**Desktop XY pen plotter**

**Who needs it and why**
- An integrator sets up small drawing and form-filling stations, each on one customer's own bench.
- Clerks lay in and remove sheets all day. The sheet must stay open on three sides, with no frame to reach through.

**Goals**
- Draw on an A4 sheet (ISO 216) lying flat on the bench, over a field of at least 250 × 200 mm.
- Move the pen at 200 mm/s.
- Close a drawn rectangle, and keep it square, within 0.5 mm.
- Find its own zero after power-up. A broken sensor lead must stop the machine, not let it run on.

**Pen and paper**
- Pen: 9.5 mm barrel, 140 mm long, up to 30 g, changed without tools.
- Pen force on the paper: 0.5 to 1.5 N.
- The pen rises at least 4 mm clear between strokes.
- The bench may be 1 mm out of flat across the field.

**Limits**
- Bench space, with everything that moves: 800 × 600 mm, under a shelf 400 mm up.
- Mass: at most 2.5 kg, so that one fitter can carry it with its tools.
- A hand in the way must never be pushed with more than 50 N.

**Fits to**
- A separate controller box on a 12 V supply. The plotter may draw 15 W.
- One plug between box and plotter, so that either can be swapped on site.
- The customer's bench, which may be drilled.

**Duty and surroundings**
- Up to 8 hours a day, indoors, 15 to 30 °C, with paper dust.
- The fitter must be able to replace any worn part with hand tools.

**Volume**
- 50 a year.

---

**What the brief comes down to**

The open sheet and the 2.5 kg limit shape the machine; the 50 N limit sizes the drive. I want 200 mm/s within 10 mm of travel, which is 2 m/s². The moving mass is about 0.87 kg by estimate, so that takes 1.7 N plus friction. The hard cases are the arm at full reach, the belt at motor stall, and a finger's knock.

**Getting the pen over an open sheet**

1. *An arm that slides out over the paper.* A bridge gantry is stiffer, but its second leg stands beyond the sheet and closes a side. Here a carriage runs along two base rods (Y), and an arm slides through it crosswise (X). The sheet lies beside the machine.
2. *The rods are the frame.* An aluminium base plate of 450 × 500 × 5 mm would weigh 3 kg alone. Two 448 mm rods and two end brackets replace it.
3. *Travel.* Y moves 287 mm and X 240 mm between hard stops.
4. *Rod size.* At full reach the pen is 295 mm beyond the last bushing. With a head of about 1.5 N, two 8 mm rods bend 1.5 × 295² × (295 + 99) / (3 × 206,000 × 402) = 0.21 mm under the head alone, with the bushings 99 mm apart. At 6 mm it would be 0.65 mm.

**Two motors that stay at home**

5. *One belt, two fixed steppers.* A motor on the carriage would add 220 g to the 0.87 kg, and a heavier moving lead. Instead, one open GT2 belt runs round both motors, four carriage idlers and an idler at the arm's front. Equal turns move Y and opposite turns move X.
6. *Force.* At 0.7 A a motor gives 0.13 N·m, or 20 N at the pulley's 6.37 mm pitch radius. Both share each axis: 40 N at stall, under the 50 N limit, and 14 N at work. The low current also spares the printed motor shelf.
7. *Tension.* Each run is set to 20 N. At stall a pulley or an arm end then carries about 2 × 20 + 20 = 60 N. The belt plane lies 13.9 mm from the motor's face, to spare the shaft bearings.
8. *Belt pull stays off the clamps.* Every rod bottoms in its seats, on a cone or on the front block's wall. The slit clamps only remove play.

**Keeping X square to Y**

9. *Two decks.* The arm rods lie 33 mm above the base rods, with the belt between. Two ribbed plates stand 25 mm apart on four turned posts.
10. *Location.* The posts' spigots have 0.03 mm of play in reamed seats, 80 mm from the centre. That is 0.4 mrad, or 0.1 mm over 240 mm.
11. *Bushings.* There are eight LM8UU, two on each rod. On one rod of each pair they sit in vees, which set the axis. On the other they sit on flats and follow the rod, so rod spacing cannot jam them. A rubber pad presses each home with about 40 N.

**A pen that floats**

12. *Slide.* The pen holder rides on two 4 mm hardened pins, with two bronze bushes 58 mm apart on one and a slot on the other. A rigid pen would dig in as the arm sags. This one gives way at 0.1 N per mm.
13. *Pen force.* On the paper, two springs of 0.048 N/mm are compressed 7 mm: 0.67 N. Slide and pen add 0.3 to 0.5 N.
14. *Lift.* A solenoid pulls least at the start of its stroke, just where this long lift begins. A micro servo raises the pen 7.5 mm clear. At the top the load is 1.9 N on a 16.5 mm lever, 31 N·mm before friction, against 50 rated.

**Leads**

15. *Moving leads.* Two spring-steel bands, 8 × 0.25 × 480 mm, carry them in upright arches clear of the belt. At a radius of 45 mm they see about 540 MPa.
16. *One plug.* Two motors (8 wires), servo (3), switch ground (1) and switch signals (2) take 14 pins of a 15-pin D-sub. The switches are normally closed. A 1 kΩ pull-up on each of the controller's limit inputs feeds them 5 mA. A broken signal or ground lead then reads as tripped, and the controller must then stop both motors. Pull-ups on the boards would need a 5 V lead, whose loss would go unnoticed.

**Making 50 a year**

- *Brackets, plates, blocks, saddles, pen holder and small mounts:* PETG, filament printed. Fourteen shapes at 50 to 400 a year do not justify moulds. Rod seats are reamed or bored after printing, and the plates' post seats are reamed in a jig that holds each plate by its vees.
- *Servo horn:* printed in resin, which resolves the 20-tooth spline.
- *Rods and guide pins:* hardened h6 shafting, cut and chamfered.
- *Posts and idler spacers:* turned from 8 mm hexagon bar, aluminium 6061-T6.
- *Pen springs:* coiled spring steel.
- *Endstop boards:* FR4, one design used twice.
- *Bought:* motors, pulleys, belt, bearings, bushings, bronze bushes, servo, bands, connectors, fasteners.

**Assembly and service**

1. Build the lower deck: saddles, axles, idlers, spacers, posts. Build the upper deck with its saddles and band ends.
2. Build the arm: front block on its rods, servo plate, guide plate, idler, striker, servo and horn. Offer up the pen slide and press in the guide pins.
3. Clamp the base rods in one bracket, slide on the lower deck, and clamp on the other bracket.
4. Screw down the upper deck; fit the Y switch bracket and the motors.
5. Slide the arm through the carriage and clamp on the rear block.
6. Thread the belt and lay its ends in the anchor. Turn in the two tension screws until a run to a motor sounds 110 Hz with the carriage midway, then lock them.
7. Fit the X switch and the pen.

The pen comes out with a thumb screw. Set its height with the arm drawn in, where the head is highest. Motors, servo and boards unplug singly.

**Check against the brief**

- Field 250 × 200 mm: met, 287 × 240 mm, less 1 mm where each axis homes.
- Sheet open on three sides: met; the feet end 69 mm from the machine's middle, and the pen's field begins at 104 mm.
- 200 mm/s: 14 N at work against 1.7 N plus friction, which has yet to be measured; to be tested on diagonals, where one motor turns at 7 rev/s.
- Square and closed within 0.5 mm: to be tested. Post play gives 0.1 mm and pen play about 0.05 mm; belt stretch must be worked out and added.
- Own zero: met, with a switch on each axis.
- Broken lead: met in the wiring only. A switch has only a signal and a ground lead, and with the controller's pull-ups a break in either reads as tripped. The controller's program, not shown here, must stop on that and not take it for home at power-up.
- Pen size and change by hand: met.
- Pen force: 0.9 to 1.3 N worked out, with the bench up to 1 mm low or high; friction to be tested.
- Lift of 4 mm: met, 7.5 mm nominal; sag and a 1 mm high spot take a part of it.
- Bench 1 mm out of flat: met; the slide can drop 2 mm further than the paper.
- Space: met, 694 × 514 mm with the arm's full sweep. The band's two legs cannot stand above 322 mm.
- Mass: met by estimate, 1.65 to 1.85 kg; to be weighed.
- Push under 50 N: met for a steady push, 40 N at most in any direction; the first blow of the moving mass at 200 mm/s is to be tested. On a pinned hand of 75 N/mm it could reach 0.2 × √(75,000 × 0.87) = 51 N, with the motors' push on top, so the moving faces need soft pads, which aren't in the model yet.
- 12 V, 15 W: met; motor heat 4 W, motion 3 W, servo at stall 3.5 W.
- Eight hours at 30 °C: shelf temperature to be tested; I expect under 50 °C. Wear in paper dust is to be tested too, and the bands' fatigue life at 540 MPa calculated before release.
- One plug: met.
- Worn parts replaced with hand tools: met. The moving leads are soldered into the plug, so a single new one would take a soldering iron. The spare part is therefore a full set of leads, ready soldered to its D-sub; all its other ends unplug and pass through the bay's 28 × 11 mm window.

**Trade-offs I accept, and points still open**

- The field stops about 5 mm short of each end of the A4 sheet.
- The arm's tail sweeps out behind the machine, so that space must stay free.
- With the arm out, a light press on the head could tip the plotter. Its feet have holes for four bench screws, and it needs them; the parts list must still gain the screws.
- The axes run open loop. A blocked pen loses steps until the next homing, so the controller should home before each sheet.
- At full stall along Y one belt run goes slack.
- At rest the belt loads each motor shaft with 40 N. A usual rating of 28 N at 20 mm allows just that here (28 × 20 / 13.9), so hard pulls go beyond it. This stays open: the motor's maker must confirm 60 N at 13.9 mm, or the shaft needs a second bearing beyond the pulley.
- With the arm fully out, a sideways push of about 8 N at the pen can shift a bushing in its vee by up to 0.2 mm (40 N × 70 / 344). Its pad presses it back.
- Friction may take the servo to about 40 of its 50 N·mm.

design.py (build123d, millimetres) builds the pieces and their assembly, and ends with product, the parts list, where each made piece names the folder of its shop programs. Part 1 of 3:

FILE: design.py
"""Cross-shaped pen plotter: two fixed steppers and one belt move a carriage (Y) and an arm (X); a servo lifts the pen."""
from math import asin, cos, degrees, radians, sin, sqrt, tan, tau

from build123d import *


# ---------------------------------------------------------------- sizes
M2_CLEAR, M25_CLEAR, M3_CLEAR = 2.4, 2.7, 3.4  # ISO 273
ST35_CLEAR, ST35_PILOT = 3.9, 2.8  # for 3.5 thread-forming screws
M3_INSERT_D, M3_INSERT_L = 4, 4  # heat-set inserts
M3_CORE, M3_TAPPED = 2.5, 8  # in turned pieces
NUT_T, WASHER_T, WASHER_D, NUT_FLANGE_D = 2.4, 0.5, 7, 8  # ISO 4032, ISO 7089 and DIN 6926, M3
LEAD_IN = 0.4  # chamfer at the mouth of seats
TURNED_EDGE, TURNED_ROOT = 0.3, 0.4  # chamfers and shoulder radii of turned pieces
PRINT_GAP = 0.2  # between printed faces that pass each other

# Rods
ROD_D, ROD_CHAMFER = 8, 0.5  # h6 shafting in H7 seats
ROD_LIP, ROD_NECK = 1.5, 6  # a seat ends in a cone, which takes the belt's pull off the clamp
BASE_ROD_X = 49.5
ARM_ROD_L, ARM_ROD_Y = 400, 25
BASE_ROD_Z = 22
CARRIAGE_Y = -5

# Rod clamps, alike on base and arm; across the rod, + is away from the machine's middle
CLAMP_L, CLAMP_R = 10, 6.5
CLAMP_IN, CLAMP_OUT = -11.9, 10.2  # 1.5 of wall beside the outer screw
CLAMP_SCREWS = (-8.8, 7)
CLAMP_EAR, CLAMP_CROWN, CLAMP_SLIT, CLAMP_SCREW_L = 8.5, 10, 0.8, 25

# Stepper, NEMA 17
MOTOR_Y, MOTOR_W, MOTOR_HOLES, MOTOR_CORNER = 236, 42.3, 31, 3.5
MOTOR_L, MOTOR_CAP, MOTOR_TAP = 34, 9, 4.5
PILOT_D, PILOT_H, SHAFT_D, SHAFT_L, SHAFT_FLAT = 22, 2, 5, 24, 2
MOTOR_Z = 55.5  # the pulley's hub just clears the pilot, so the belt pulls under 14 from the face
OUTLET_Z, OUTLET_T = 29, 1  # the lead's grommet

# Motor bracket
WALL_Y, WALL_T, WALL_HALF = 205, 10, 69
FOOT_HOLE_X, SHOULDER_X, SLOPE_X, TOWER_X = 65, 60, 39.5, 22.5
SHOULDER_R, TOWER_R = 8, 4
ARCH_X, ARCH_R = (27.5, 32.5), 8
FOOT_T, ARCH_Z, SHOULDER_Z, SLOPE_ANGLE = 4, 9, 40, 25
BASE_ROD_L = 2 * (WALL_Y + WALL_T + CLAMP_L - ROD_LIP + ROD_CHAMFER)
SHELF_T, SHELF_CHAMFER, PILOT_HOLE = 4, 2, 22.4
SHELF_Z = MOTOR_Z - SHELF_T
SHELF_END = MOTOR_Y - WALL_Y + MOTOR_W / 2
GUSSET_X, GUSSET_T, GUSSET_END, GUSSET_Z, GUSSET_ROOT = 9.7, 2, 44.5, 31, 2.5
BELT_WINDOW = (17, 10)
BAY, BAY_FLOOR, BAY_WINDOW, BAY_Z = (42, 17), 4, (28, 11), 21.5  # for a D-sub DA-15 and its mate's hood
DSUB_HOLES, DSUB_FLANGE, DSUB_CUPS, DSUB_PITCH, DSUB_ROWS = 33.3, 1, 6.5, 2.74, 2.84  # DA-15
DSUB_PINS = [((k - (n - 1) / 2) * DSUB_PITCH, s * DSUB_ROWS / 2) for n, s in ((8, 1), (7, -1)) for k in range(n)]  # 1 to 15, on a male's mating face
JACK_HOLE, JACK_STUD = 3.2, 8

# LM8UU bushings: a rubber pad in a saddle presses each into a seat in its plate. On one rod of each pair
# the seats are vees, which set the axis; on the other they are flat and the bushings follow the rod
BUSH_D, BUSH_L = 15, 24
SEAT_FACE, SEAT_RELIEF, SEAT_FLOAT, SEAT_END = 5, 0.25, 0.5, 2  # the plate's face from the rod's axis; under and beside the bushing; end stop
BLOCK_W, BLOCK_BACK, BLOCK_BEVEL = 32, 12, 4
PAD_D, PAD_T, PAD_SQUEEZE = 10, 3, 0.6  # about 40 N
BLOCK_HOLES = (16, 24)  # along and across the rod
LOWER_BLOCK_Y = 35

# Carriage plates
PLATE_X, PLATE_Y, PLATE_R = 66.5, 59, 7
WAIST_Y, NOTCH_FLOOR, NOTCH_MOUTH = 29.5, 20, 29.5
BOSS_D, IDLER_BOSS_D, UPPER_RIB, LOWER_RIB, UPPER_BLEND, LOWER_BLEND, LOWER_RIB_Y = 8, 7, 2.4, 2, 3, 1.5, 15
POST_X, POST_Y = 59.5, 54
PLATE_T, RIB_H, POST_L, HEX_BAR = 5, 3, 25, 8
SPIGOT_D, SPIGOT_L, SPIGOT_SEAT, SPIGOT_PLAY = 6, 2.5, 3, 0.03  # the posts' ends, in reamed seats, hold X square to Y
KEEL_Z = BASE_ROD_Z + SEAT_FACE
LOWER_Z = KEEL_Z + RIB_H + PLATE_T  # the plates' flat faces
UPPER_Z = LOWER_Z + POST_L
DECK_Z = UPPER_Z + PLATE_T + RIB_H
ARM_Z = UPPER_Z - SEAT_FACE

# Belt drive: GT2, 6 wide; its back runs on F623ZZ pairs and its teeth on a 16-tooth return idler
BELT_PITCH, BELT_W, BELT_T, BELT_TOOTH = 2, 6, 1.4, 0.75
MOTOR_PULL, AXIS_FORCE = 20, 14  # N: a motor at stall, an axis at work
BELT_TENSION = MOTOR_PULL  # N in each run at rest, so that the motors stall before the belt can leave a wheel
WHEEL_LOAD = 2 * BELT_TENSION + MOTOR_PULL  # N on a pulley at stall
PULLEY_TEETH, PULLEY_D, PULLEY_HUB_D = 20, 12.2, 16
PULLEY_TRACK, PULLEY_HUB, PULLEY_FLANGE, PULLEY_SCREW_L = 7.4, 7.4, 1.2, 5
PULLEY_SCREW_Z = (PULLEY_TRACK + PULLEY_HUB) / 2
IDLER_D, IDLER_W, IDLER_FLANGE_D, IDLER_FLANGE_T, IDLER_RING_D = 10, 4, 11.5, 1, 5.2
IDLER_HALF = IDLER_W + WASHER_T / 2  # a washer between the two bearings makes the track 6.5 wide
RETURN_TEETH, RETURN_D, RETURN_FLANGE_D, RETURN_W, RETURN_TRACK, RETURN_RING_D = 16, 9.7, 13, 8.6, 6.8, 4.4
BELT_Z = LOWER_Z + NUT_T + IDLER_HALF  # it crosses under the arm rods
BELT_DROP = BELT_Z - ARM_Z
ON_IDLER = (IDLER_D + BELT_T) / 2  # radii of the belt's middle
ON_PULLEY, ON_RETURN = (d / 2 - BELT_TOOTH + BELT_T / 2 for d in (PULLEY_D, RETURN_D))
IDLER_X, IDLER_Y = ON_PULLEY + ON_IDLER, 11.5  # the runs along Y lie parallel; those along X close in by 1, which costs under 0.02 of belt
AXLE_HOLE, SPACER_NOSE_D, SPACER_NOSE_L = 3.1, 5, 1
STEADY_D, STEADY_L, STEADY_PLAY, STEADY_GAP = 4, 7, 0.05, 0.5  # the spacer's pin steadies the axle in the upper plate, and does not lift it
SPACER_L = UPPER_Z - STEADY_GAP - BELT_Z - IDLER_HALF

# Arm end blocks; x is the face that carries the clamps
REAR_X, FRONT_X = -178, 213
END_T, END_R = 5, 5
END_HALF = ARM_ROD_Y + CLAMP_OUT
END_Z, BOLT_Y, BOLT_RIM = (-25, 20.5), 20, 4.5
FORK_REACH, FORK_W = 8, 10
FORK_T, FORK_BOSS_D, FORK_BOSS_H = 4.5, 4.8, 0.5
FORK_GAP = RETURN_W + 2 * FORK_BOSS_H + PRINT_GAP
CLAMP_ROOM = (12, -16.3, 12.3)  # what the plates leave free round a clamp and its screws: from y, between two z
ANCHOR_T, ANCHOR_HALF, ANCHOR_GAP = 4, 30, 1
ANCHOR_STEM, ANCHOR_NOSE, ANCHOR_FLOOR, ANCHOR_TEETH = 12.8, 14.6, 2, 5
TENSION_Y, TENSION_SCREW_L = 11, 12  # two screws in the belt's plane set the anchor's gap from 0 to 4.5, which is 9 of belt

# Servo (MG90S) and its plate
SERVO_PLATE_T = 3.5
SERVO_X, SERVO_Y = FRONT_X - SERVO_PLATE_T, 14.5
SERVO_Z, SERVO_POST_Z = 29, 33  # above the arm rods
SERVO_L, SERVO_W, SERVO_H, GEAR_CAP_H = 22.8, 12.2, 24.5, 4  # 28.5 over the gear cap, 32.5 over the spline
SPLINE_D, SPLINE_ROOT_D, SPLINE_TEETH, SPLINE_L, SPLINE_TAP = 4.8, 4.3, 20, 4, 5
SERVO_MID = (SERVO_L - SERVO_W) / 2
EAR_SPAN, EAR_T, EAR_BACK, EAR_HOLES, SERVO_SPACER_L = 32.4, 2.5, 3.5, 28, 4
SERVO_HOLES = [SERVO_Y + SERVO_MID + s * EAR_HOLES / 2 for s in (-1, 1)]
SERVO_RIM = 3.2  # plate beyond the outer servo screw
HORN_L, HORN_HUB_R, HORN_TIP_R, HORN_T, HORN_FACE = 17.5, 3.5, 2, 2, 13  # printed, as its hub is longer than a stock horn's
HORN_GAP, HORN_WEB, SPLINE_PLAY = 0.5, 2.5, 0.04
HORN_DOWN, HORN_TOUCH, HORN_UP = -21, -11.9, 17  # degrees: clear of the screw, pen on the paper, pen lifted

# Pen slide: the pins stand in the guide plate, and the holder rides on them at its two ends
GUIDE_X = FRONT_X + END_T
GUIDE_T, GUIDE_REACH, GUIDE_Y, LUG_R = 2, 9.5, 10, 4.6
LUG_Z = (-18, 14)
HORN_RELIEF_W, HORN_RELIEF_H = 11, 1.5  # in the guide plate's top edge, under the lowered horn's tip
PIN_D, PIN_CHAMFER = 4, 0.4  # hardened h6 shafting, which the bronze bushes need
PIN_PRESS, PIN_PLAY, PIN_CLEAR = 3.97, 0.03, 4.6  # reamed 5/32 inch in the lugs; in bushes and slot; where it only passes
SLEEVE_D, SLEEVE_L, SLEEVE_PRESS, SLEEVE_LIP = 6, 6, 0.03, 1  # oiled bronze bushes, both on one pin
PIN_SLOT = 4.8  # a greased slot on the other pin keeps the holder from turning, whatever the pins' spacing
PEN_TIP_Z, PEN_DOWN, PEN_UP = 3, 5, 5  # the pen meets the paper 2 before the slide meets its stop
PEN_D, PEN_AHEAD = 9.5, 10
PEN_L = 140
PEN_X = GUIDE_X + GUIDE_REACH + PEN_AHEAD
NOSE_L, NOSE_W, SLOT_L, SLOT_W, NOSE_BLEND = 22, 16, 16, 9.8, 5
NOSE_H = 16
HOLDER_Z = ARM_Z + LUG_Z[0] - PEN_UP - NOSE_H
YOKE_Z = ARM_Z + LUG_Z[1] + PEN_DOWN - HOLDER_Z
YOKE_TOP = YOKE_Z + SLEEVE_L + SLEEVE_LIP
PIN_L = PEN_DOWN + YOKE_TOP + PEN_UP
LIFT_BOSS_D, LIFT_X, LIFT_HEAD_R = 10.4, -14.5, 2.75
HORN_TAPER = asin((HORN_HUB_R - HORN_TIP_R) / HORN_L)
LIFT_Z = ARM_Z + SERVO_Z + (HORN_HUB_R + LIFT_HEAD_R - SERVO_Y * sin(HORN_TAPER)) / cos(HORN_TAPER) - HOLDER_Z
SPRING_D, SPRING_WIRE, SPRING_COILS, SPRING_FREE = 5, 0.3, 16, 25  # with the slide's weight, 1 N on the paper
SPRING_L = NOSE_H - SLEEVE_L + PEN_UP
JAW_X, JAW_WINDOW, JAW_WINDOW_W = (3.5, 13.7), (6, 11.2), 6.8
JAW_H, JAW_SCREW_L, KNOB_D, KNOB_T = 12, 20, 12, 2.5  # DIN 653 thumb screw

# Endstop board: u along it, away from the socket; v toward the lever
BOARD_L, BOARD_W, BOARD_T, BOARD_HOLE = 40, 16, 1.6, 3.2
BOARD_SCREWS = [(-2.5, 4.9), (16.5, 4.9)]
BOARD_SPARES, SPARE_D = [(-17.6, -5.3), (-17.6, 5.3)], 2.7
SWITCH_U, SWITCH_FACE, SWITCH_L, SWITCH_W, SWITCH_H = 7, 7.1, 12.8, 6.4, 5.8
SWITCH_PINS, SWITCH_DRILL = [(SWITCH_U + k * 5.08, -0.9) for k in (-1, 0, 1)], 1.2
LEVER_AT, LEVER_L, LEVER_W, LEVER_T, LEVER_RISE, LEVER_ANGLE = (2, 5.9), 15, 4, 0.3, 1.7, 10  # bent at fitting to trip 1 before the hard stop
CURL_R, CURL_H = 1.6, 0.9  # at the lever's tip
SOCKET_U, SOCKET_L, SOCKET_W, SOCKET_H = -16.4, 7, 12.4, 6.1  # JST S4B-XH-A
SOCKET_PINS, SOCKET_DRILL = [(SOCKET_U + 9.2, (1.5 - k) * 2.5) for k in range(4)], 0.95
PLUG_W, PLUG_H, PLUG_IN, PLUG_OUT = 10.7, 4.2, 5.5, 2  # JST XHP-4
FRICTION_LOCK = 0.06
PRESSED_V = LEVER_AT[1] + LEVER_RISE + CURL_H + 0.5  # at a hard stop the lever still has 0.5 to go
Y_BOARD, X_BOARD = (45, -209), (48, -14)
BOARD_SPACER_L = 6

# Switch bracket, switch mount, striker
WING_T, WING_ROOT, WING_SIDE, WING_LEG, WING_TIP, WING_KNEE, WING_HEEL = 4, 12.5, 26, 39, 65, -31, -17.5
BUMPER_T = WALL_Y + Y_BOARD[1] + PRESSED_V
MOUNT_AT = (BASE_ROD_X - BLOCK_HOLES[0] / 2, -ARM_ROD_Y)
MOUNT_X, MOUNT_Y = (-6.5, 4.2, 7, 15), (-18.5, 17)
MOUNT_T, MOUNT_H = 2, 10
STRIKER_W, STRIKER_T = 9.2, 2
STRIKER_Y = STRIKER_W / 2 - END_HALF
STRIKER_Z, STRIKER_TOP, STRIKER_ROOT, KEY_Z, KEY_W, KEY_H = 26, 8, 6, -5.5, 2, 1.2

# Leads and their P-clips
WIRE_D, WIRE_R = 1, 3.2  # 26 AWG; bend radius
MOTOR_PLUG, SERVO_PLUG = (4, 2, 3.4), (3, 2.54, 2.7)  # wire-to-wire plugs: contacts, pitch, thickness
INLINE_W, INLINE_T, INLINE_L, INLINE_IN, INLINE_OUT = 9.6, 5, 16, 9, 5  # their socket, and the plug in and out of it
CLIP_REACH, CLIP_BORE, CLIP_STRAP, CLIP_W = 6.5, 4.8, 1, 6
FLAT_CLIP_REACH, FLAT_CLIP_MOUTH = 9.3, 12  # from its screw to the socket's axis, and along that to the mouth
LOW_CLIP, FOOT_CLIP, SOCKET_CLIP = (IDLER_X, 34), (41, 11), (6, 51)
WALL_CLIPS = [(s * x, z) for x, z in (LOW_CLIP, FOOT_CLIP) for s in (-1, 1)] + [SOCKET_CLIP]

# Two spring steel bands carry the moving leads in upright arches, each above a rod and clear of the belt. Over the whole
# travel their crowns stay 140 above their feet and they bend to R45 at the least (540 MPa)
BAND_W, BAND_T, BAND_L = 8, 0.25, 480
BAND_END, BAND_SINK = (-4, 16), 0.6  # an end, from its screw; it lies in a channel so deep
BAND_LUG_W, BAND_LUG_T, BAND_LUG_TOP = 12, 7, 10
WALL_BAND_Z, DECK_BAND_Z, HEAD_BAND_Z = 35, 15, 41.5  # the screws: above bench, upper plate and arm rods
WALL_BAND = ((BASE_ROD_X, 0, WALL_BAND_Z), (0, -1, 0))  # each end's place and facing, on its piece
DECK_BANDS = [((-BASE_ROD_X, -28, DECK_BAND_Z), (0, -1, 0)), ((30, ARM_ROD_Y, DECK_BAND_Z), (1, 0, 0))]
HEAD_BAND = ((0, ARM_ROD_Y, HEAD_BAND_Z), (-1, 0, 0))
BAND_RISE = 100

Y_RANGE = (PLATE_Y - WALL_Y + BUMPER_T - CARRIAGE_Y, WALL_Y - PLATE_Y - CARRIAGE_Y)
X_RANGE = (PLATE_X - FRONT_X + FORK_REACH + FORK_W / 2, -PLATE_X - REAR_X - END_T)
STRIKER_L = SERVO_X + X_RANGE[0] - X_BOARD[0] - PRESSED_V

SIDES = (-1, 1)
UP = (Align.CENTER, Align.CENTER, Align.MIN)
DOWN = (Align.CENTER, Align.CENTER, Align.MAX)


def four(x, y, about=(0, 0)):
    """The corners of a rectangle of half sizes x and y."""
    return [(about[0] + i * x, about[1] + j * y) for i in SIDES for j in SIDES]


UPPER_BLOCKS, LOWER_BLOCKS = four(BASE_ROD_X, ARM_ROD_Y), four(BASE_ROD_X, LOWER_BLOCK_Y)
UPPER_HOLES = [p for c in UPPER_BLOCKS for p in four(BLOCK_HOLES[0] / 2, BLOCK_HOLES[1] / 2, c)]
LOWER_HOLES = [p for c in LOWER_BLOCKS for p in four(BLOCK_HOLES[1] / 2, BLOCK_HOLES[0] / 2, c)]
MOUNT_HOLES = [(x, y) for x, y in UPPER_HOLES if x == MOUNT_AT[0] and y < 0]
POSTS, IDLERS = four(POST_X, POST_Y), four(IDLER_X, IDLER_Y)
HEAD_BOLTS = [(s * BOLT_Y, z) for s in SIDES for z in (END_Z[0] + BOLT_RIM, END_Z[1] - BOLT_RIM)]


# ---------------------------------------------------------------- shared features
def span(u0, u1, v0, v1, radius=0, mode=Mode.ADD):
    """A rectangle in the open sketch, by its edges."""
    with Locations(((u0 + u1) / 2, (v0 + v1) / 2)):
        if radius:
            RectangleRounded(abs(u1 - u0), abs(v1 - v0), radius, mode=mode)
        else:
            Rectangle(abs(u1 - u0), abs(v1 - v0), mode=mode)


def outline(*corners):
    """A sketch through corners (u, v) or (u, v, fillet radius), anticlockwise."""
    with BuildSketch() as shape:
        Polygon(*[c[:2] for c in corners], align=None)
        for u, v, radius in (c for c in corners if len(c) == 3):
            fillet(shape.vertices().sort_by_distance((u, v, 0))[0], radius)
    return shape.sketch


def both_sides(*corners):
    """The corners of a right half, and after them those of the left."""
    return [*corners, *[(-c[0], *c[1:]) for c in reversed(corners)]]


def seat(at, way, d, depth, through=False, lead=LEAD_IN):
    """A hole in the open part from a face along way, with a lead-in at each mouth."""
    mouth = Plane(at, z_dir=way)
    with Locations(mouth):
        Cylinder(d / 2, depth, align=UP, mode=Mode.SUBTRACT)
    with Locations(mouth, *[Plane(mouth.offset(depth).origin, z_dir=-mouth.z_dir)] * through):
        Cone(d / 2 + lead, d / 2, lead, align=UP, mode=Mode.SUBTRACT)


def stopped_seat(at, way, d, depth, neck, length):
    """A seat that ends in a cone of 45 degrees, and runs on to the given length as a narrower hole."""
    seat(at, way, d, depth)
    with Locations(Plane(at, z_dir=way).offset(depth)):
        Cone(d / 2, neck / 2, (d - neck) / 2, align=UP, mode=Mode.SUBTRACT)
        Cylinder(neck / 2, length - depth, align=UP, mode=Mode.SUBTRACT)


def clamps(rod_u, rod_v=0):
    """Section of the two slit clamps for a pair of rods, before they are bored."""
    with BuildSketch() as pair:
        with Locations((rod_u, rod_v)):
            SlotOverall(2 * CLAMP_CROWN, 2 * CLAMP_R, rotation=90)
            span(CLAMP_IN, CLAMP_OUT, -CLAMP_EAR, CLAMP_EAR)
            span(CLAMP_IN, CLAMP_OUT, -CLAMP_SLIT / 2, CLAMP_SLIT / 2, mode=Mode.SUBTRACT)
        mirror(about=Plane.YZ)
    return pair.sketch


def clamp_holes(rod_u):
    return [s * (rod_u + u) for s in SIDES for u in CLAMP_SCREWS]


def clamp_screw_holes(places):
    """Upright holes through the ears, spot-faced for the screw's washer above and the nut's flange below."""
    with Locations(*places):
        Cylinder(M3_CLEAR / 2, 2 * CLAMP_EAR, mode=Mode.SUBTRACT)
        for s, d, align in ((1, WASHER_D, UP), (-1, NUT_FLANGE_D, DOWN)):
            with Locations((0, 0, s * CLAMP_EAR)):
                Cylinder((d + PRINT_GAP) / 2, CLAMP_CROWN - CLAMP_EAR, align=align, mode=Mode.SUBTRACT)


def bushing_seat(at, across, guides):
    """The groove above a bushing: a vee that guides it, or a flat on which it can shift sideways."""
    flank = BUSH_D / sqrt(2) + (0 if guides else SEAT_FLOAT)
    floor = BUSH_D / 2 + (SEAT_RELIEF if guides else 0)
    section = outline(*both_sides((flank - SEAT_FACE, SEAT_FACE), (flank - floor, floor)))
    extrude(Plane(at, x_dir=across, z_dir=Vector(across).cross(Vector(0, 0, 1))) * section, BUSH_L / 2 + PRINT_GAP, both=True, mode=Mode.SUBTRACT)


def band_face(at, facing):
    """The floor of a band's channel at its screw; x runs up the band."""
    return Plane(at, x_dir=(0, 0, 1), z_dir=facing).offset(-BAND_SINK)


def band_seat(at, facing, hole=M3_INSERT_D):
    """A channel that keeps a band's end upright, and the hole for its insert or screw."""
    face = band_face(at, facing)
    with Locations(face.location * Pos(BAND_END[0] - PRINT_GAP, 0, 0)):
        Box(BAND_END[1] - BAND_END[0], BAND_W + PRINT_GAP, BAND_SINK, align=(Align.MIN, Align.CENTER, Align.MIN), mode=Mode.SUBTRACT)
    seat(face.origin, -face.z_dir, hole, M3_INSERT_L + 3, lead=0.2)


def spline(play=0):
    """Section of the servo's output."""
    return outline(*[((d + play) / 2 * cos(a), (d + play) / 2 * sin(a)) for k in range(SPLINE_TEETH)
                     for d, a in ((SPLINE_D, k * tau / SPLINE_TEETH), (SPLINE_ROOT_D, (k + 0.5) * tau / SPLINE_TEETH))])


def plate_outline():
    return outline(*both_sides(
        (NOTCH_FLOOR, -WAIST_Y, PLATE_R), (NOTCH_MOUTH, -PLATE_Y, PLATE_R), (PLATE_X, -PLATE_Y, PLATE_R),
        (PLATE_X, PLATE_Y, PLATE_R), (NOTCH_MOUTH, PLATE_Y, PLATE_R), (NOTCH_FLOOR, WAIST_Y, PLATE_R)))


def belt_section(play=0):
    """The belt's end as it lies in the anchor, seen along its teeth; v = 0 is its middle and the teeth point to -v."""
    root, tip = BELT_TOOTH - BELT_T / 2 - play, -BELT_T / 2 - play
    back = -ANCHOR_T - ANCHOR_GAP
    teeth = [(back + (k + 0.5) * BELT_PITCH + u, v) for k in range(ANCHOR_TEETH)
             for u, v in ((-0.6, root), (-0.35, tip), (0.35, tip), (0.6, root))]
    return outline((back, root), *teeth, (END_T, root), (END_T, BELT_T / 2 + play), (back, BELT_T / 2 + play))


# ---------------------------------------------------------------- base
def make_motor_bracket():
    """Origin on the bench, in the middle of the wall's inner face; the shelf points to +y."""
    motor = MOTOR_Y - WALL_Y
    tower_foot = SHOULDER_Z + (SLOPE_X - TOWER_X) * tan(radians(SLOPE_ANGLE))
    outer = Plane.XZ.offset(-WALL_T)
    with BuildPart() as bracket:
        with BuildSketch(Plane.XZ):  # wall
            add(outline(*both_sides(
                (ARCH_X[0], ARCH_Z, ARCH_R), (ARCH_X[1], 0, ARCH_R), (WALL_HALF, 0), (WALL_HALF, FOOT_T),
                (SHOULDER_X, FOOT_T, 1.5), (SHOULDER_X, SHOULDER_Z, SHOULDER_R), (SLOPE_X, SHOULDER_Z, 5),
                (TOWER_X, tower_foot, TOWER_R), (TOWER_X, MOTOR_Z, TOWER_R))))
            with Locations((0, BELT_Z)):
                RectangleRounded(*BELT_WINDOW, 2, mode=Mode.SUBTRACT)
            with Locations((0, BAY_Z)):
                RectangleRounded(*BAY_WINDOW, 2, mode=Mode.SUBTRACT)
        extrude(amount=WALL_T, dir=(0, 1, 0))
        with BuildSketch(outer):  # connector bay
            with Locations((0, BAY_Z)):
                RectangleRounded(*BAY, 2)
        extrude(amount=WALL_T - BAY_FLOOR, mode=Mode.SUBTRACT)
        with BuildSketch(outer):  # motor shelf
            add(outline(*both_sides(
                (MOTOR_W / 2 - SHELF_CHAMFER, SHELF_Z), (MOTOR_W / 2, SHELF_Z + SHELF_CHAMFER), (MOTOR_W / 2, MOTOR_Z))))
        extrude(amount=SHELF_END - WALL_T, dir=(0, 1, 0))
        with BuildSketch(outer):  # roots of the gussets
            add(outline((GUSSET_X - GUSSET_ROOT, SHELF_Z), (GUSSET_X, SHELF_Z - GUSSET_ROOT), (GUSSET_X, SHELF_Z)))
            mirror(about=Plane.YZ)
        extrude(amount=motor - WALL_T, dir=(0, 1, 0))
        seat((0, motor, MOTOR_Z), (0, 0, -1), PILOT_HOLE, SHELF_T + GUSSET_ROOT)  # NEMA 17 pilot and screws
        with BuildSketch(Plane.XY.offset(SHELF_Z)):
            with Locations(*four(MOTOR_HOLES / 2, MOTOR_HOLES / 2, (0, motor))):
                Circle(M3_CLEAR / 2)
        extrude(amount=SHELF_T, mode=Mode.SUBTRACT)
        with BuildSketch(Plane.YZ.offset(GUSSET_X), Plane.YZ.offset(-GUSSET_X - GUSSET_T)):  # gussets
            add(outline((WALL_T, GUSSET_Z), (WALL_T + 2, GUSSET_Z), (GUSSET_END - 3, SHELF_Z - 3),
                        (GUSSET_END, SHELF_Z - 3), (GUSSET_END, SHELF_Z), (WALL_T, SHELF_Z)))
        extrude(amount=GUSSET_T)
        with BuildSketch(outer):  # rod clamps
            add(clamps(BASE_ROD_X, BASE_ROD_Z))
        extrude(amount=CLAMP_L, dir=(0, 1, 0))
        with BuildSketch(*[Plane.YZ.offset(s * BASE_ROD_X) for s in SIDES]):  # a web under each clamp
            add(outline((WALL_T, FOOT_T), (WALL_T + CLAMP_L, BASE_ROD_Z - CLAMP_CROWN - 0.5),
                        (WALL_T + CLAMP_L, BASE_ROD_Z - CLAMP_EAR), (WALL_T, BASE_ROD_Z - CLAMP_EAR)))
        extrude(amount=0.8, both=True)
        with BuildSketch():  # bench screws
            with Locations(*[(s * FOOT_HOLE_X, WALL_T / 2) for s in SIDES]):
                Circle(M3_CLEAR / 2)
        extrude(amount=SHOULDER_Z, mode=Mode.SUBTRACT)
        clamp_screw_holes([(x, WALL_T + CLAMP_L / 2, BASE_ROD_Z) for x in clamp_holes(BASE_ROD_X)])
        for s in SIDES:
            stopped_seat((s * BASE_ROD_X, 0, BASE_ROD_Z), (0, 1, 0), ROD_D, WALL_T + CLAMP_L - ROD_LIP, ROD_NECK, WALL_T + CLAMP_L)
            seat((s * DSUB_HOLES / 2, BAY_FLOOR, BAY_Z), (0, -1, 0), JACK_HOLE, BAY_FLOOR, lead=0.2)
        for x, z in WALL_CLIPS:
            seat((x, 0, z), (0, 1, 0), M3_INSERT_D, M3_INSERT_L + 2)
        band_seat(*WALL_BAND)
        with Locations(band_face(*WALL_BAND)):  # two steps of one layer each, on which the printer bridges round that hole
            for depth, width in ((0.2, BAND_W + PRINT_GAP), (0.4, M3_INSERT_D + LEAD_IN)):
                Box(M3_INSERT_D + LEAD_IN, width, depth, align=DOWN, mode=Mode.SUBTRACT)
    return bracket.part


def chamfered_bar(d, length, edge):
    with BuildPart() as bar:
        Cylinder(d / 2, length, align=UP)
        chamfer(bar.edges().filter_by(GeomType.CIRCLE), edge)
    return bar.part


def make_base_rod():
    return chamfered_bar(ROD_D, BASE_ROD_L, ROD_CHAMFER)


def make_arm_rod():
    return chamfered_bar(ROD_D, ARM_ROD_L, ROD_CHAMFER)


def make_y_switch_bracket():
    """Origin under the shelf, in the wall's inner face. Its leg stands on the wall, and its lip stops the carriage."""
    foot = SHOULDER_Z - SHELF_Z
    back = -WALL_T - PRINT_GAP
    with BuildPart() as wing:
        with BuildSketch():
            add(outline((WING_ROOT, back), (WING_ROOT, -SHELF_END), (WING_SIDE, -SHELF_END, 3), (WING_SIDE, WING_KNEE, 2),
                        (WING_TIP, WING_HEEL, 3), (WING_TIP, BUMPER_T), (WING_LEG, BUMPER_T), (WING_LEG, back)))
            with Locations(*[(MOTOR_HOLES / 2, WALL_Y - MOTOR_Y + s * MOTOR_HOLES / 2) for s in SIDES]):
                Circle(M3_CLEAR / 2, mode=Mode.SUBTRACT)
        extrude(amount=-WING_T)
        with BuildSketch(Plane.XZ):  # leg
            add(outline((WING_LEG, 0), (WING_LEG, foot + 2), (WING_LEG + 2, foot), (WING_TIP, foot), (WING_TIP, 0)))
        extrude(amount=WALL_T / 2)
        with BuildSketch(Plane.XZ):  # lip
            span(WING_LEG, WING_TIP, LOWER_Z - PLATE_T - SHELF_Z, 0)
        extrude(amount=-BUMPER_T)
        for u, v in BOARD_SCREWS:
            seat((Y_BOARD[0] + u, WALL_Y + Y_BOARD[1] + v, 0), (0, 0, -1), M3_INSERT_D, M3_INSERT_L + 2.5, lead=0.2)
    return wing.part


# ---------------------------------------------------------------- carriage
def make_upper_plate():
    """Flat face on z = 0, ribs upward."""
    inner, outer = (BASE_ROD_X + s * BLOCK_HOLES[0] / 2 for s in SIDES)
    reach = ARM_ROD_Y + BLOCK_HOLES[1] / 2
    with BuildPart() as plate:
        extrude(plate_outline(), PLATE_T)
        with BuildSketch(Plane.XY.offset(PLATE_T)):
            with Locations(*UPPER_HOLES, *POSTS):
                Circle(BOSS_D / 2)
            with Locations(*IDLERS):
                Circle(IDLER_BOSS_D / 2)
            for x, half in ((outer, POST_Y), (inner, reach), (IDLER_X, IDLER_Y)):
                with GridLocations(2 * x, 0, 2, 1):
                    Rectangle(UPPER_RIB, 2 * half)
            with GridLocations(0, 2 * IDLER_Y, 1, 2):
                Rectangle(2 * inner, UPPER_RIB)
            with Locations(*four(BASE_ROD_X, reach)):
                Rectangle(BLOCK_HOLES[0], UPPER_RIB)
            offset(amount=UPPER_BLEND)  # out and back, which blends every inside corner
            offset(amount=-UPPER_BLEND)
        extrude(amount=RIB_H)
        with Locations(*UPPER_HOLES):
            Hole(ST35_CLEAR / 2)
        for x, y in POSTS:
            stopped_seat((x, y, 0), (0, 0, 1), SPIGOT_D, SPIGOT_SEAT, M3_CLEAR, PLATE_T + RIB_H)
        for x, y in IDLERS:
            seat((x, y, 0), (0, 0, 1), STEADY_D, PLATE_T + RIB_H)
        for x, y in UPPER_BLOCKS:
            bushing_seat((x, y, -SEAT_FACE), (0, 1, 0), guides=y > 0)
        for at, facing in DECK_BANDS:  # lugs for the bands
            with BuildSketch(Plane((*at[:2], PLATE_T), x_dir=facing, z_dir=(0, 0, 1))):
                span(-BAND_LUG_T, 0, -BAND_LUG_W / 2, BAND_LUG_W / 2, 1)
            extrude(amount=DECK_BAND_Z + BAND_LUG_TOP - PLATE_T)
            band_seat(at, facing)
    return plate.part


def make_lower_plate():
    """Flat face on z = 0, ribs downward."""
    inner, outer = (BASE_ROD_X + s * BLOCK_HOLES[1] / 2 for s in SIDES)
    reach = LOWER_BLOCK_Y + BLOCK_HOLES[0] / 2
    with BuildPart() as plate:
        extrude(plate_outline(), -PLATE_T)
        with BuildSketch(Plane.XY.offset(-PLATE_T)) as ribs:
            with Locations(*LOWER_HOLES, *POSTS):
                Circle(BOSS_D / 2)
            with GridLocations(2 * outer, 0, 2, 1):
                Rectangle(LOWER_RIB, 2 * reach)
            with GridLocations(0, 2 * LOWER_RIB_Y, 1, 2):
                Rectangle(2 * outer, LOWER_RIB)
            for x, y0, y1 in ((inner, LOWER_RIB_Y, reach), ((outer + POST_X) / 2, reach, POST_Y)):
                with Locations(*four(x, (y0 + y1) / 2)):
                    Rectangle(LOWER_RIB, y1 - y0)
            with Locations(*IDLERS):
                Circle(BOSS_D / 2)
            fillet(ribs.edges().filter_by(GeomType.LINE).vertices(), LOWER_BLEND)
            with Locations(*LOWER_BLOCKS):  # pads for the bushings' seats, with end stops
                Rectangle(BLOCK_HOLES[1], BUSH_L)
                Rectangle(ROD_D, BUSH_L + 2 * SEAT_END)
        extrude(amount=-RIB_H)
        with Locations(*LOWER_HOLES):
            Hole(ST35_CLEAR / 2)
        for x, y in POSTS:
            stopped_seat((x, y, 0), (0, 0, -1), SPIGOT_D, SPIGOT_SEAT, M3_CLEAR, PLATE_T + RIB_H)
        for x, y in IDLERS:
            seat((x, y, KEEL_Z - LOWER_Z), (0, 0, 1), AXLE_HOLE, PLATE_T + RIB_H, lead=0.2)
        for x, y in LOWER_BLOCKS:
            bushing_seat((x, y, BASE_ROD_Z - LOWER_Z), (1, 0, 0), guides=x > 0)
    return plate.part


def make_bushing_block():
    """A saddle: origin on the bushing's axis (x), open side up. It lands on the plate, so only its pad presses the bushing."""
    room = BUSH_D / 2 + PRINT_GAP
    with BuildPart() as block:
        with BuildSketch(Plane.YZ):
            add(outline(*both_sides((BLOCK_W / 2 - BLOCK_BEVEL, -BLOCK_BACK), (BLOCK_W / 2, BLOCK_BEVEL - BLOCK_BACK), (BLOCK_W / 2, SEAT_FACE))))
            Circle(room, mode=Mode.SUBTRACT)
            add(outline(*both_sides((room, 0), (room, SEAT_FACE - LEAD_IN), (room + LEAD_IN, SEAT_FACE))), mode=Mode.SUBTRACT)
        extrude(amount=BUSH_L / 2, both=True)
        Cylinder(PAD_D / 2 + PRINT_GAP, BUSH_D / 2 - PAD_SQUEEZE + PAD_T, align=DOWN, mode=Mode.SUBTRACT)
        for x, y in four(BLOCK_HOLES[0] / 2, BLOCK_HOLES[1] / 2):
            seat((x, y, SEAT_FACE), (0, 0, -1), ST35_PILOT, SEAT_FACE + BLOCK_BACK - BLOCK_BEVEL)
    return block.part


def pillar(length, lower, upper):
    """Hexagon bar, from z = 0 to length, with a turned end (diameter, length) beyond each shoulder."""
    with BuildPart() as bar:
        with BuildSketch():
            RegularPolygon(HEX_BAR / 2, 6, major_radius=False)
        extrude(amount=length)
        for (d, long), shoulder, align, last in ((lower, 0, DOWN, 0), (upper, length, UP, -1)):
            with Locations((0, 0, shoulder)):
                Cylinder(d / 2, long, align=align)
            chamfer(bar.edges().sort_by(Axis.Z)[last], TURNED_EDGE)
            fillet(bar.edges().filter_by(GeomType.CIRCLE).filter_by_position(Axis.Z, shoulder, shoulder), TURNED_ROOT)
    return bar.part


def make_corner_post():
    """Origin on its lower shoulder; tapped from both ends."""
    spigot = (SPIGOT_D - SPIGOT_PLAY, SPIGOT_L)
    with BuildPart() as post:
        add(pillar(POST_L, spigot, spigot))
        Hole(M3_CORE / 2)
        for z, way in ((-SPIGOT_L, 1), (POST_L + SPIGOT_L, -1)):
            seat((0, 0, z), (0, 0, way), 3, M3_TAPPED, lead=0.2)
    return post.part


def make_idler_spacer():
    """Origin on its lower shoulder. It screws onto the axle, and its nose clamps the bearings' inner rings only."""
    with BuildPart() as spacer:
        add(pillar(SPACER_L - SPACER_NOSE_L, (SPACER_NOSE_D, SPACER_NOSE_L), (STEADY_D - STEADY_PLAY, STEADY_L)))
        with Locations((0, 0, -SPACER_NOSE_L)):
            Cylinder(M3_CORE / 2, M3_TAPPED + 2, align=UP, mode=Mode.SUBTRACT)
        seat((0, 0, -SPACER_NOSE_L), (0, 0, 1), 3, M3_TAPPED, lead=0.2)
    return spacer.part


def make_x_switch_mount():
    """Origin on the ribs, between its two screws. The step is rebated for the switch's pins and undercut for the next screws."""
    back, riser, rebate, front = MOUNT_X
    undercut, pin_room = 4.5, 2.5
    with BuildPart() as mount:
        with BuildSketch(Plane.XZ.offset(-MOUNT_Y[1])):
            add(outline((back, 0), (front - undercut, 0), (front, undercut), (front, MOUNT_H), (rebate, MOUNT_H),
                        (rebate, MOUNT_H - pin_room), (riser, MOUNT_H - pin_room), (riser, MOUNT_T), (back, MOUNT_T)))
        extrude(amount=MOUNT_Y[1] - MOUNT_Y[0])
        with GridLocations(0, BLOCK_HOLES[1], 1, 2):
            Hole(ST35_CLEAR / 2)
        for u, v in BOARD_SCREWS:
            seat((X_BOARD[0] + v - MOUNT_AT[0], X_BOARD[1] - u - MOUNT_AT[1], MOUNT_H), (0, 0, -1), M3_INSERT_D, M3_INSERT_L + 1, lead=0.2)
    return mount.part


# ---------------------------------------------------------------- arm
def end_block():
    """Wall and clamps that both ends share. Origin between the rods, on the face that carries the clamps."""
    with BuildPart() as end:
        with BuildSketch(Plane.YZ):
            span(-END_HALF, END_HALF, *END_Z, END_R)
        extrude(amount=END_T)
        with BuildSketch(Plane.YZ):
            add(clamps(ARM_ROD_Y))
        extrude(amount=CLAMP_L, dir=(-1, 0, 0))
        clamp_screw_holes([(-CLAMP_L / 2, y, 0) for y in clamp_holes(ARM_ROD_Y)])
    return end.part


def anchor_nose(play=0):
    span(-ANCHOR_NOSE / 2 - play, ANCHOR_NOSE / 2 + play, BELT_DROP - BELT_W / 2 - ANCHOR_FLOOR - play, BELT_DROP + BELT_W / 2 + play, 0.5)


def make_rear_block():
    """It bottoms on the rods' ends. Its window guides the anchor, which two screws push back to tension the belt."""
    with BuildPart() as rear:
        add(end_block())
        with BuildSketch(Plane.YZ):  # window for the anchor
            anchor_nose(PRINT_GAP)
        extrude(amount=END_T, mode=Mode.SUBTRACT)
        for s in SIDES:
            stopped_seat((END_T, s * ARM_ROD_Y, 0), (-1, 0, 0), ROD_D, END_T + CLAMP_L - ROD_LIP, ROD_NECK, END_T + CLAMP_L)
            seat((0, s * TENSION_Y, BELT_DROP), (1, 0, 0), M3_CLEAR, END_T)
            seat((0, s * TENSION_Y, BELT_DROP), (1, 0, 0), M3_INSERT_D, M3_INSERT_L, lead=0.2)  # the belt presses this insert onto its shoulder
    return rear.part


def make_belt_anchor():
    """Origin as the rear block's. The belt's ends drop into two toothed slots, which the rear block's window then shuts."""
    foot, top = CLAMP_ROOM[1], BELT_DROP + BELT_W / 2 + 0.7  # under the clamps' screws and nuts
    back = -ANCHOR_GAP - ANCHOR_T
    with BuildPart() as anchor:
        with BuildSketch(Plane.YZ.offset(back)):
            add(outline(*both_sides((ANCHOR_HALF, END_Z[0], END_R), (ANCHOR_HALF, foot), (ANCHOR_STEM, foot, 1), (ANCHOR_STEM, top, 1))))
        extrude(amount=ANCHOR_T)
        with BuildSketch(Plane.YZ.offset(-ANCHOR_GAP)):
            anchor_nose()
        extrude(amount=ANCHOR_GAP + END_T)
        chamfer(anchor.edges().group_by(Axis.X)[-1], 0.3)
        with BuildSketch(Plane.XY.offset(BELT_DROP - BELT_W / 2)):  # GT2 slots
            with Locations((0, ON_RETURN)):
                add(belt_section(0.1))
            mirror(about=Plane.XZ)
        extrude(amount=2 * BELT_W, dir=(0, 0, 1), mode=Mode.SUBTRACT)
        with BuildSketch(Plane.XY.offset(END_Z[0])):  # centre groove
            add(outline((back, -0.6), (back + 0.6, 0), (back, 0.6)))
        extrude(amount=top - END_Z[0], mode=Mode.SUBTRACT)
    return anchor.part


def make_front_block():
    with BuildPart() as front:
        add(end_block())
        with BuildSketch(Plane.XY.offset(BELT_DROP + FORK_GAP / 2), Plane.XY.offset(BELT_DROP - FORK_GAP / 2 - FORK_T)):  # idler fork
            span(-FORK_REACH, 0, -FORK_W / 2, FORK_W / 2)
            with Locations((-FORK_REACH, 0)):
                Circle(FORK_W / 2)
        extrude(amount=FORK_T)
        for s in SIDES:  # lead-in, and a coned boss that bears on the idler's inner ring only
            cheek = BELT_DROP + s * FORK_GAP / 2
            chamfer(front.edges().filter_by(GeomType.CIRCLE).filter_by_position(Axis.Z, cheek, cheek), LEAD_IN)
            with Locations(Plane((-FORK_REACH, 0, cheek), z_dir=(0, 0, -s))):
                Cone(FORK_BOSS_D / 2 + 2 * FORK_BOSS_H, FORK_BOSS_D / 2, FORK_BOSS_H, align=UP)
        seat((-FORK_REACH, 0, BELT_DROP + FORK_GAP / 2 + FORK_T), (0, 0, -1), AXLE_HOLE, FORK_GAP + 2 * FORK_T, lead=0.2)
        with BuildSketch(Plane.YZ):
            with Locations(*HEAD_BOLTS):
                Circle(M3_CLEAR / 2)
        extrude(amount=END_T, mode=Mode.SUBTRACT)
        for s in SIDES:  # the rods bottom on the wall
            seat((-CLAMP_L, s * ARM_ROD_Y, 0), (1, 0, 0), ROD_D, CLAMP_L)
    return front.part


def make_servo_plate():
    """It straddles the idler fork and the clamps. Origin between the rods, on the servo's side."""
    room_y, room_low, room_high = CLAMP_ROOM
    beam_top, cap_top = (SERVO_Z + s * (SERVO_W / 2 + PRINT_GAP) for s in SIDES)
    fork_top = BELT_DROP + FORK_GAP / 2 + FORK_T + 3.5  # over the idler screw's head
    with BuildPart() as plate:
        with BuildSketch(Plane.YZ):
            span(-END_HALF, END_HALF, END_Z[0], beam_top, END_R)
            span(-END_HALF, STRIKER_W - END_HALF, 0, STRIKER_Z + STRIKER_TOP, 4)  # striker post
            span(SERVO_HOLES[0] - SERVO_RIM, SERVO_HOLES[1] + SERVO_RIM, room_high, SERVO_POST_Z, 3)  # servo posts
            span(ARM_ROD_Y - BAND_LUG_W / 2, SERVO_HOLES[1] + SERVO_RIM, beam_top, HEAD_BAND_Z + BAND_LUG_TOP, 2)  # lug for the band
            with Locations((0, beam_top - 4)):
                Circle(7)
            for y, top in ((END_R - BOLT_Y, SERVO_POST_Z), (-END_R, SERVO_Z)):  # the striker post's two buttresses
                span(-END_HALF, y, 0, top, 4)
            span(-FORK_W / 2 - PRINT_GAP, FORK_W / 2 + PRINT_GAP, 2 * END_Z[0], fork_top, 1, Mode.SUBTRACT)
            span(SERVO_Y - SERVO_W / 2 - PRINT_GAP, SERVO_Y + 10.5, beam_top, cap_top, 2, Mode.SUBTRACT)  # gear cap
            for s in SIDES:
                span(s * room_y, s * (SERVO_HOLES[1] + SERVO_RIM), room_low, room_high, mode=Mode.SUBTRACT)
            with Locations(*[(s * BOLT_Y + t * END_R, END_Z[0] - 1) for s in SIDES for t in SIDES]):  # scallops beside the lower bolts
                Circle(2.5, mode=Mode.SUBTRACT)
            with Locations(*HEAD_BOLTS, (STRIKER_Y, STRIKER_Z)):
                Circle(M3_CLEAR / 2, mode=Mode.SUBTRACT)
            with Locations(*[(y, SERVO_Z) for y in SERVO_HOLES]):  # MG90S ears
                Circle(M2_CLEAR / 2, mode=Mode.SUBTRACT)
        extrude(amount=SERVO_PLATE_T)
        with BuildSketch(Plane.YZ):  # groove for the striker's key
            with Locations((STRIKER_Y, STRIKER_Z + KEY_Z)):
                Rectangle(STRIKER_W + 2 * PRINT_GAP, KEY_W + 2 * PRINT_GAP)
        extrude(amount=KEY_H + PRINT_GAP, mode=Mode.SUBTRACT)
        band_seat(*HEAD_BAND, M3_CLEAR)
    return plate.part


def make_servo_horn():
    """In the servo's coordinates. It sits on the end of the 20-tooth spline, and its screw lies sunk in the hub."""
    floor = GEAR_CAP_H + SPLINE_L
    with BuildPart() as horn:
        with BuildSketch(Plane.YZ.offset(HORN_FACE)):
            flank = [(-at - r * sin(HORN_TAPER), r * cos(HORN_TAPER)) for at, r in ((0, HORN_HUB_R), (HORN_L, HORN_TIP_R))]
            add(outline(*flank, *[(u, -v) for u, v in reversed(flank)]))
            with Locations((-HORN_L, 0)):
                Circle(HORN_TIP_R)
        extrude(amount=-HORN_T)
        with BuildSketch(Plane.YZ.offset(HORN_FACE)):
            Circle(HORN_HUB_R)
        extrude(amount=GEAR_CAP_H + HORN_GAP - HORN_FACE)
        extrude(Plane.YZ.offset(floor) * spline(SPLINE_PLAY), -SPLINE_L, mode=Mode.SUBTRACT)
        seat((GEAR_CAP_H + HORN_GAP, 0, 0), (1, 0, 0), SPLINE_ROOT_D, SPLINE_L - HORN_GAP)
        seat((HORN_FACE, 0, 0), (-1, 0, 0), M25_CLEAR, HORN_FACE - floor)
        seat((HORN_FACE, 0, 0), (-1, 0, 0), 4.7, HORN_FACE - floor - HORN_WEB, lead=0.1)
    return horn.part


def make_striker():
    """Origin at its screw, on the servo plate. The bridge keeps the nut from turning."""
    under, key_low, key_high = 3, KEY_Z - KEY_W / 2, KEY_Z + KEY_W / 2
    with BuildPart() as striker:
        with BuildSketch(Plane.XZ):
            add(outline((0, STRIKER_TOP, 1.7), (-STRIKER_L, STRIKER_TOP, 1.7), (-STRIKER_L, 0), (STRIKER_T - STRIKER_L, 0),
                        (STRIKER_T - STRIKER_L, under, 1), (-STRIKER_ROOT, under), (-STRIKER_ROOT, key_low),
                        (KEY_H, key_low, 0.4), (KEY_H, key_high, 0.4), (0, key_high)))
        extrude(amount=STRIKER_W / 2, both=True)
        with BuildSketch(Plane.YZ):
            Circle(M3_CLEAR / 2)
        extrude(amount=-STRIKER_ROOT, mode=Mode.SUBTRACT)
    return striker.part


def make_guide_plate():
    """Origin between the rods, on the front block."""
    with BuildPart() as guide:
        with BuildSketch(Plane.YZ):
            span(-BOLT_Y - BOLT_RIM, BOLT_Y + BOLT_RIM, *END_Z, BOLT_RIM)
            with Locations((0, END_Z[1])):  # relief for the horn
                RectangleRounded(HORN_RELIEF_W, 2 * HORN_RELIEF_H, 1, mode=Mode.SUBTRACT)
            with Locations(*HEAD_BOLTS):
                Circle(M3_CLEAR / 2, mode=Mode.SUBTRACT)
        extrude(amount=GUIDE_T)
        with BuildSketch(Plane.XY.offset(LUG_Z[0])):  # lugs
            for s in SIDES:
                span(0, GUIDE_REACH, s * GUIDE_Y - LUG_R, s * GUIDE_Y + LUG_R)
                with Locations((GUIDE_REACH, s * GUIDE_Y)):
                    Circle(LUG_R)
        extrude(amount=LUG_Z[1] - LUG_Z[0])
        for s in SIDES:
            seat((GUIDE_REACH, s * GUIDE_Y, LUG_Z[1]), (0, 0, -1), PIN_PRESS, LUG_Z[1] - LUG_Z[0])
    return guide.part

# ---------------------------------------------------------------- pen slide
def make_pen_holder():
    """Origin on the pen's axis, in the underside. Its two yokes reach over and under the guide plate's lugs."""
    top = LIFT_Z + LIFT_BOSS_D / 2 + 1
    pins = [(-PEN_AHEAD, s * GUIDE_Y) for s in SIDES]
    with BuildPart() as holder:
        for z0, z1 in ((0, NOSE_H), (YOKE_Z, YOKE_TOP)):  # yokes
            with BuildSketch(Plane.XY.offset(z0)):
                for x, y in pins:
                    SlotCenterPoint((x / 2, y / 2), (x, y), 2 * LUG_R)
                span(0, NOSE_W, -NOSE_W, NOSE_W, mode=Mode.SUBTRACT)
            extrude(amount=z1 - z0)
        with BuildSketch():  # spine
            Circle(NOSE_W / 2)
            span(0, NOSE_W, -NOSE_W, NOSE_W, mode=Mode.SUBTRACT)
        extrude(amount=top)
        with BuildSketch(Plane.XZ):  # nose, blended into the spine
            span(0, NOSE_L, 0, NOSE_H)
            span(0, NOSE_BLEND, NOSE_H, NOSE_H + NOSE_BLEND - 1)
            with Locations((NOSE_BLEND, NOSE_H + NOSE_BLEND)):
                Circle(NOSE_BLEND, mode=Mode.SUBTRACT)
        extrude(amount=NOSE_W / 2, both=True)
        fillet(holder.edges().filter_by(Axis.Z).group_by(Axis.X)[-1], 1)
        with BuildSketch(Plane.YZ.offset(LIFT_X)):  # boss for the screw that the horn lifts
            with Locations((0, LIFT_Z)):
                Circle(LIFT_BOSS_D / 2)
        extrude(amount=-LIFT_X - PEN_D / 2)
        with BuildSketch():  # pen cradle and jaw slot
            with Locations(((SLOT_W - PEN_D) / 2, 0)):
                Circle(SLOT_W / 2)
            span((SLOT_W - PEN_D) / 2, SLOT_L, -SLOT_W / 2, SLOT_W / 2)
        extrude(amount=top, mode=Mode.SUBTRACT)
        for x, y in pins:
            seat((x, y, YOKE_TOP), (0, 0, -1), PIN_CLEAR, YOKE_TOP - YOKE_Z, lead=0.2)
            seat((x, y, NOSE_H), (0, 0, -1), SLEEVE_D, NOSE_H - SLEEVE_L, lead=0.3)  # spring pocket
        for z in (0, YOKE_Z):  # seats of the two bushes, in line
            seat((*pins[1], z), (0, 0, 1), SLEEVE_D, SLEEVE_L, lead=0.3)
        with BuildSketch():
            with Locations(pins[0]):
                SlotOverall(PIN_SLOT, PIN_D + PIN_PLAY, rotation=90)
        extrude(amount=SLEEVE_L, mode=Mode.SUBTRACT)
        seat((LIFT_X, 0, LIFT_Z), (1, 0, 0), M3_INSERT_D, M3_INSERT_L + 3)
        seat((NOSE_L, 0, NOSE_H / 2), (-1, 0, 0), M3_CLEAR, NOSE_L - SLOT_L)
        seat((SLOT_L, 0, NOSE_H / 2), (1, 0, 0), M3_INSERT_D, M3_INSERT_L)  # clamping presses this insert onto its shoulder
    return holder.part


def make_pen_jaw():
    """Origin where the screw's axis meets the pen's. Two nuts, fast on the screw's tip, turn in the window: one pushes, one draws back."""
    half = SLOT_W / 2 - PRINT_GAP
    with BuildPart() as jaw:
        with BuildSketch():
            span(*JAW_X, -half, half, 0.5)
            span(*JAW_WINDOW, -JAW_WINDOW_W / 2, JAW_WINDOW_W / 2, mode=Mode.SUBTRACT)
            Circle(PEN_D / 2, mode=Mode.SUBTRACT)
        extrude(amount=JAW_H / 2, both=True)
        seat((JAW_X[1], 0, 0), (-1, 0, 0), M3_CLEAR, JAW_X[1] - JAW_WINDOW[1])
    return jaw.part


def make_guide_pin():
    return chamfered_bar(PIN_D, PIN_L, PIN_CHAMFER)


def tube(d, bore, length, align=UP):
    with BuildPart() as ring:
        Cylinder(d / 2, length, align=align)
        Hole(bore / 2)
    return ring.part


def make_guide_bush():
    with BuildPart() as bush:
        add(chamfered_bar(SLEEVE_D + SLEEVE_PRESS, SLEEVE_L, 0.2))
        seat((0, 0, 0), (0, 0, 1), PIN_D + PIN_PLAY, SLEEVE_L, through=True, lead=0.15)
    return bush.part


def make_pen_spring():
    return tube(SPRING_D, SPRING_D - 2 * SPRING_WIRE, SPRING_L)


# ---------------------------------------------------------------- endstops, all in the board's coordinates
def make_endstop_board():
    with BuildPart() as board:
        with BuildSketch():
            Rectangle(BOARD_L, BOARD_W)
        extrude(amount=BOARD_T)
        for places, d in ((BOARD_SCREWS, BOARD_HOLE), (BOARD_SPARES, SPARE_D), (SWITCH_PINS, SWITCH_DRILL), (SOCKET_PINS, SOCKET_DRILL)):
            with Locations(*places):
                Hole(d / 2)
    return board.part


def make_micro_switch():
    back = SWITCH_FACE - SWITCH_W
    with BuildPart() as switch:
        with BuildSketch(Plane.XY.offset(BOARD_T)):
            span(SWITCH_U - SWITCH_L / 2, SWITCH_U + SWITCH_L / 2, back, SWITCH_FACE)
            with Locations(*[(SWITCH_U + s * 3.25, back + 1.5) for s in SIDES]):
                Circle(1, mode=Mode.SUBTRACT)
        extrude(amount=SWITCH_H)
        with BuildSketch(Plane.XY.offset(BOARD_T + SWITCH_H)):  # seam between base and cover
            span(SWITCH_U - SWITCH_L / 2, SWITCH_U + SWITCH_L / 2, back + 2.8, back + 3.1)
        extrude(amount=-0.3, mode=Mode.SUBTRACT)
        with BuildSketch(Plane.XY.offset(BOARD_T + SWITCH_H / 2)):  # the lever's bearing
            with Locations(LEVER_AT):
                Circle(0.55)
                Rectangle(0.8, 2, align=(Align.CENTER, Align.MIN))
        extrude(amount=LEVER_W / 2 + 0.05, both=True, mode=Mode.SUBTRACT)
        for u, v in SWITCH_PINS:  # right-angle terminals
            with BuildSketch(Plane.YZ.offset(u)):
                span(v - 0.2, back, BOARD_T + 2.7, BOARD_T + 3.1)
                span(v - 0.2, v + 0.2, -1.2, BOARD_T + 3.1)
            extrude(amount=0.45, both=True)
    return switch.part


def make_switch_lever():
    half_chord = sqrt(CURL_R ** 2 - (CURL_R - CURL_H) ** 2)
    with BuildPart() as lever:
        with BuildSketch(Plane.XY.offset(BOARD_T + SWITCH_H / 2)):
            with Locations(Location(LEVER_AT, LEVER_ANGLE)):
                span(0, LEVER_L - half_chord, LEVER_RISE - LEVER_T, LEVER_RISE)
                with Locations((LEVER_L - half_chord, LEVER_RISE + CURL_H - CURL_R)):
                    Circle(CURL_R)
                    Circle(CURL_R - LEVER_T, mode=Mode.SUBTRACT)
                span(0, LEVER_L + CURL_R, -CURL_R, LEVER_RISE - LEVER_T, mode=Mode.SUBTRACT)
                Circle(0.5)
                span(-LEVER_T / 2, LEVER_T / 2, 0, LEVER_RISE)
        extrude(amount=LEVER_W / 2, both=True)
    return lever.part


def plug_section(tight=0):
    """The XH plug's body and its two keys."""
    with Locations((0, BOARD_T + SOCKET_H / 2)):
        Rectangle(PLUG_W + tight, PLUG_H)
        with GridLocations(7.5, 0, 2, 1):
            Rectangle(1.4, SOCKET_H / 2, align=(Align.CENTER, Align.MIN))


def make_board_socket():
    with BuildPart() as socket:
        with BuildSketch(Plane.XY.offset(BOARD_T)):
            span(SOCKET_U, SOCKET_U + SOCKET_L, -SOCKET_W / 2, SOCKET_W / 2)
        extrude(amount=SOCKET_H)
        with BuildSketch(Plane.YZ.offset(SOCKET_U)):
            plug_section()
        extrude(amount=PLUG_IN, mode=Mode.SUBTRACT)
        for u, v in SOCKET_PINS:
            with BuildSketch(Plane.XZ.offset(-v)):
                span(SOCKET_U + SOCKET_L, u, BOARD_T + 2.8, BOARD_T + 3.4)
                span(u - 0.3, u + 0.3, -1.8, BOARD_T + 3.4)
            extrude(amount=0.3, both=True)
    return socket.part


def make_board_plug():
    with BuildPart() as plug:
        with BuildSketch(Plane.YZ.offset(SOCKET_U - PLUG_OUT)):
            plug_section(FRICTION_LOCK)
        extrude(amount=PLUG_OUT + PLUG_IN)
    return plug.part


# ---------------------------------------------------------------- bought units
def make_motor_case():
    """Mounting face on z = 0, shaft downward, lead toward -y."""
    holes = four(MOTOR_HOLES / 2, MOTOR_HOLES / 2)
    with BuildPart() as case:
        for z0, z1, corner in ((0, MOTOR_CAP, MOTOR_CORNER), (MOTOR_CAP, MOTOR_L - MOTOR_CAP, 6), (MOTOR_L - MOTOR_CAP, MOTOR_L, MOTOR_CORNER)):
            with BuildSketch(Plane.XY.offset(z0)) as section:  # end caps and lamination stack
                Rectangle(MOTOR_W, MOTOR_W)
                chamfer(section.vertices(), corner)
            extrude(amount=z1 - z0)
        Cylinder(PILOT_D / 2, PILOT_H, align=DOWN)
        with Locations((0, -MOTOR_W / 2, OUTLET_Z)):
            Box(8, 2 * OUTLET_T, 4)
        with BuildSketch(Plane.XZ):  # room for the rotor
            span(0, SHAFT_D / 2 + 0.02, -PILOT_H, MOTOR_L - 2)
            span(0, 11.2, MOTOR_CAP - 0.1, MOTOR_L - MOTOR_CAP + 0.1)
        revolve(mode=Mode.SUBTRACT)
        with Locations(*holes):
            Cylinder(1.5, MOTOR_TAP, align=UP, mode=Mode.SUBTRACT)
        with BuildSketch(Plane.XY.offset(MOTOR_L)):  # sunk heads of the tie screws
            with Locations(*holes):
                Circle(3.5)
                Circle(2.7, mode=Mode.SUBTRACT)
                RegularPolygon(1.5, 6)
        extrude(amount=-3, mode=Mode.SUBTRACT)
    return case.part


def make_motor_rotor():
    with BuildPart() as rotor:
        with BuildSketch(Plane.XZ):
            span(0, SHAFT_D / 2, -SHAFT_L, MOTOR_L - 2.5)
            span(0, 11, MOTOR_CAP, MOTOR_L - MOTOR_CAP)
        revolve()
        chamfer(rotor.edges().filter_by(GeomType.CIRCLE).sort_by(Axis.Z)[0], 0.3)
        with BuildSketch(Plane.XZ):
            span(SHAFT_FLAT, SHAFT_D, -SHAFT_L, -4)
        extrude(amount=SHAFT_D, both=True, mode=Mode.SUBTRACT)
    return rotor.part


def gt2_section(d, teeth):
    with BuildSketch() as wheel:
        Circle(d / 2)
        with PolarLocations(d / 2, teeth):
            SlotOverall(2 * BELT_TOOTH, 1.2, mode=Mode.SUBTRACT)
    return wheel.sketch
